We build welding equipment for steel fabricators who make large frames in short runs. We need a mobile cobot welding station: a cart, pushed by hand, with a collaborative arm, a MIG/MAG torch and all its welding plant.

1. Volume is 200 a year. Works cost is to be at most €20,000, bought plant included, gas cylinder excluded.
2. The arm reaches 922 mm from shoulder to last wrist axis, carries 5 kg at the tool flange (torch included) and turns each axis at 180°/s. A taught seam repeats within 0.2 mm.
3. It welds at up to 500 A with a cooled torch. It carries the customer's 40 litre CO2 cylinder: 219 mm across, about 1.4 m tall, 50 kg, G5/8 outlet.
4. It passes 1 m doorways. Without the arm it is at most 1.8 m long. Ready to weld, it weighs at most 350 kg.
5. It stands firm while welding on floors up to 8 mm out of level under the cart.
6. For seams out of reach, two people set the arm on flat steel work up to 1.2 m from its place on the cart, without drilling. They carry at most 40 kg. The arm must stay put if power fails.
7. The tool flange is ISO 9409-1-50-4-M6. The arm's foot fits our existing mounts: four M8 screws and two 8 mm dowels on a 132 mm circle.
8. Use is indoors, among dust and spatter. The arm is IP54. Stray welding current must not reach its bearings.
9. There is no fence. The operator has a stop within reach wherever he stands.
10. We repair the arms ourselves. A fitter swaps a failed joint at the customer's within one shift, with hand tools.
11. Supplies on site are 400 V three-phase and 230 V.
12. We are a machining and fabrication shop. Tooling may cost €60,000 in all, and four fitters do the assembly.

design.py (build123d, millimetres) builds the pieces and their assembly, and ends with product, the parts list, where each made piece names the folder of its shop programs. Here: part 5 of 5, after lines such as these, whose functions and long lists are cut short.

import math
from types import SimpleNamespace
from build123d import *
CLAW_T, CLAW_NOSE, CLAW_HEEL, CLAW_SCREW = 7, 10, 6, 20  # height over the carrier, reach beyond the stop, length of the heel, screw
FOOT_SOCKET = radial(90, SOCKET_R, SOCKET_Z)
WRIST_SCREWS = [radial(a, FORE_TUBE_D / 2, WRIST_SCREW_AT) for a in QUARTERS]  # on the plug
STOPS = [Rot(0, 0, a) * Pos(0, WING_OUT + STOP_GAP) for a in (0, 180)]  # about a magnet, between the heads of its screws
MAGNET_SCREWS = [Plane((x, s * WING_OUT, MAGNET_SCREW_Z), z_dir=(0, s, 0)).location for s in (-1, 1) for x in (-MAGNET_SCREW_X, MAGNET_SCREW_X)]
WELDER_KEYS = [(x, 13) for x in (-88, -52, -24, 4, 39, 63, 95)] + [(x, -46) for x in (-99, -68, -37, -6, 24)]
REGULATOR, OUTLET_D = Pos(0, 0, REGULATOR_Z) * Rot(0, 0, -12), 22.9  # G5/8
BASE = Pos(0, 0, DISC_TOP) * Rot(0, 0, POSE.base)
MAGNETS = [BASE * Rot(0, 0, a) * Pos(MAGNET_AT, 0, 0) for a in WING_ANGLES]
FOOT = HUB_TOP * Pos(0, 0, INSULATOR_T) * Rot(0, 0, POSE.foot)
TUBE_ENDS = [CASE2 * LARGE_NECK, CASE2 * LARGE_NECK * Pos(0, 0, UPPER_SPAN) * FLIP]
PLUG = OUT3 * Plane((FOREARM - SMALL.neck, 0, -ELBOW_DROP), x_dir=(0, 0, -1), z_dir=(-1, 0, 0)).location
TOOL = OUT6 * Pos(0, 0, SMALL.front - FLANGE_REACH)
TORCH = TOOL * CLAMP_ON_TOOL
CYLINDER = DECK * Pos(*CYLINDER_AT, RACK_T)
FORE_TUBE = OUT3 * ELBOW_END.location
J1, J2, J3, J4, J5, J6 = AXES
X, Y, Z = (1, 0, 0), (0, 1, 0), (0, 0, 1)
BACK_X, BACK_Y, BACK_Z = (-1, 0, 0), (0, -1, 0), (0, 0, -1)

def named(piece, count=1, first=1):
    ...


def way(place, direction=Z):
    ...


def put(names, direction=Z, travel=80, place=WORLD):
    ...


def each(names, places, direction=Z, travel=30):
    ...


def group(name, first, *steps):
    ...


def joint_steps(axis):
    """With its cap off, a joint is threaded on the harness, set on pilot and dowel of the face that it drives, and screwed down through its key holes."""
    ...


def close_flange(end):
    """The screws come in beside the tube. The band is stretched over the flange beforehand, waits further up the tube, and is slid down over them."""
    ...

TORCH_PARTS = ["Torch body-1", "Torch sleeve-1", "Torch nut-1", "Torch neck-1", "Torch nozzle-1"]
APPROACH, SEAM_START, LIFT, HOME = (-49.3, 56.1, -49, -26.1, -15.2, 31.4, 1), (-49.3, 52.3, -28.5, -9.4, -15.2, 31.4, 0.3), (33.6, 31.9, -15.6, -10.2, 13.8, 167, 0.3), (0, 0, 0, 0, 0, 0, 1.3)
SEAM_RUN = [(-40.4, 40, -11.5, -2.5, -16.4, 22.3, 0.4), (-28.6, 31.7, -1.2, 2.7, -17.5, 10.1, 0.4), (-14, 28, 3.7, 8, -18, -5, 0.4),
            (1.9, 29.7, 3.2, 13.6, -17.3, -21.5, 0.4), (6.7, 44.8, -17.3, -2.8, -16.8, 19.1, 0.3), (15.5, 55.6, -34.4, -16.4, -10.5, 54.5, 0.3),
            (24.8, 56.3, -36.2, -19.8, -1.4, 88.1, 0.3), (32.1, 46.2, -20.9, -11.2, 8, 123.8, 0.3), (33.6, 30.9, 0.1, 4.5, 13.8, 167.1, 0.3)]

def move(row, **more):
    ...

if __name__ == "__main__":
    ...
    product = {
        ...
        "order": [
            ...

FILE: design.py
            group("arm", "Base carrier-1", put("Nameplate-1", BACK_Y, 20, BASE), *[put([f"Magnet {part}-{k}" for part in ("body", "top", "lever")]) for k in (1, 2, 3)],
                  put(named("Magnet top screw", 12), Z, 21),
                  *[step for piece in ("Magnet washer", "Magnet screw") for step in each(named(piece, 12), [magnet * screw for magnet in MAGNETS for screw in MAGNET_SCREWS], Z, 22)],
                  *[put(names) for names in (named("Foot dowel", 2), "Insulating plate-1", "Foot-1", named("Insulating washer", 4), named("Foot bolt", 4))],
                  put("Base socket-1", Z, 30, FOOT * FOOT_SOCKET), *joint_steps(J1), *joint_steps(J2),
                  *[put(names, Z, 20, TUBE_ENDS[0]) for names in ("Tube flange dowel-1", "@upper arm link")], *close_flange(0), put("@elbow", Z, 20, TUBE_ENDS[0]), *close_flange(1),
                  put("@wrist", Z, 50, FORE_TUBE), *each(named("Wrist screw", 4), [PLUG * place for place in WRIST_SCREWS])),
            put("@arm"),
            # Claws and screws come in one by one from beside the forks, under the levers.
            *[{"put": [f"{piece}-{k}"], "path": [[0, 0, lift], [round(150 * v, 4) for v in way(place, Y)]]} for piece, lift in (("Base claw", 4), ("Claw screw", CLAW_SCREW + 2))
              for k, place in enumerate([magnet * stop for magnet in MAGNETS for stop in STOPS], 1)],
            put("Adapter dowel-1", BACK_Z, 20, TOOL),
            group("torch mount", "Torch adapter-1", *[put(names, BACK_Z, 20, TOOL) for names in (named("Bracket dowel", 2), "Torch insulator-1", "Torch bracket-1")],
                  put(named("Bracket washer", 2), Z, 30, TOOL), put(named("Bracket screw", 2), Z, 40, TOOL), put("Blanking screw-1", BACK_Y, 20, TORCH)),
            put("@torch mount", BACK_Z, 20, TOOL), put(named("Adapter screw", 4), BACK_Z, 25, TOOL), put("Clamp seat-1", X, 50, TORCH), put(named("Tongue screw", 3), Y, 30, TORCH),
            put(TORCH_PARTS, X, 60, TORCH), put("Clamp cap-1", X, 60, TORCH), put(named("Clamp screw", 4), X, 40, TORCH),
            # The control box is screwed to the deck; the heavy units stand on rubber feet and braked castors, and lift out singly.
            put(["Cooler cover-1", "Cooler front-1", "Cooler window-1", *named("Cooler handle", 2), "Cooler cap-1", "Cooler switch-1", *named("Cooler coupling", 2), "Return cap-1", "Supply cap-1"], BACK_X, 350),
            put(["Control box-1", "Stop button-1"], BACK_X, 350), put(named("Control box screw", 4), BACK_Z, 15),
            group("hand box", ["Hand box-1", "Hand stop button-1"], put("Hand box magnet-1", BACK_Y, 20)), put("@hand box", X, 150),
            put(["Welder case-1", "Welder front-1", "Welder panel-1", "Welder grille-1", *named("Welder key", len(WELDER_KEYS)), *named("Welder mode key", 2), "Welder display-1", "Welder knob-1",
                 *named("Welder handle", 2), "Welder eye-1", "Welder chassis-1", "Work plug-1"], X, 400),
            put(["Feeder frame-1", "Feeder panel-1", "Feeder plate-1", "Feeder drive-1", *named("Feeder knob", 4), "Feeder gas outlet-1", "Spool-1", "Spool wire-1", "Spool nut-1"]),
            put("Torch plug-1", BACK_Y, 30),
            put(["Gas cylinder-1", *named("Cylinder band", 2), "Cylinder valve-1"], Y, 350), put(["Regulator-1", "Regulator gauge-1", "Flow tube-1"], X, 30, CYLINDER * REGULATOR), put("Work lug-1"),
            {"put": ["Lead tie-1"], "in_place": "tied"},
        ],
        "show": [move(APPROACH), move(SEAM_START), *[{**move(row, spool=30 * k), "steady": True} for k, row in enumerate(SEAM_RUN, 1)], move(LIFT), move(HOME)],
        # Volts and IP are those of the arm. The bought welder takes 400 V and the control box 230 V, and the welding plant is for indoors (IP21)
        "spec": {"grams": 290000, "volts": 48, "ip": 54, "mates": [["Tool flange-1", "PCD 50"], ["Foot-1", "PCD 132"]]},
    }
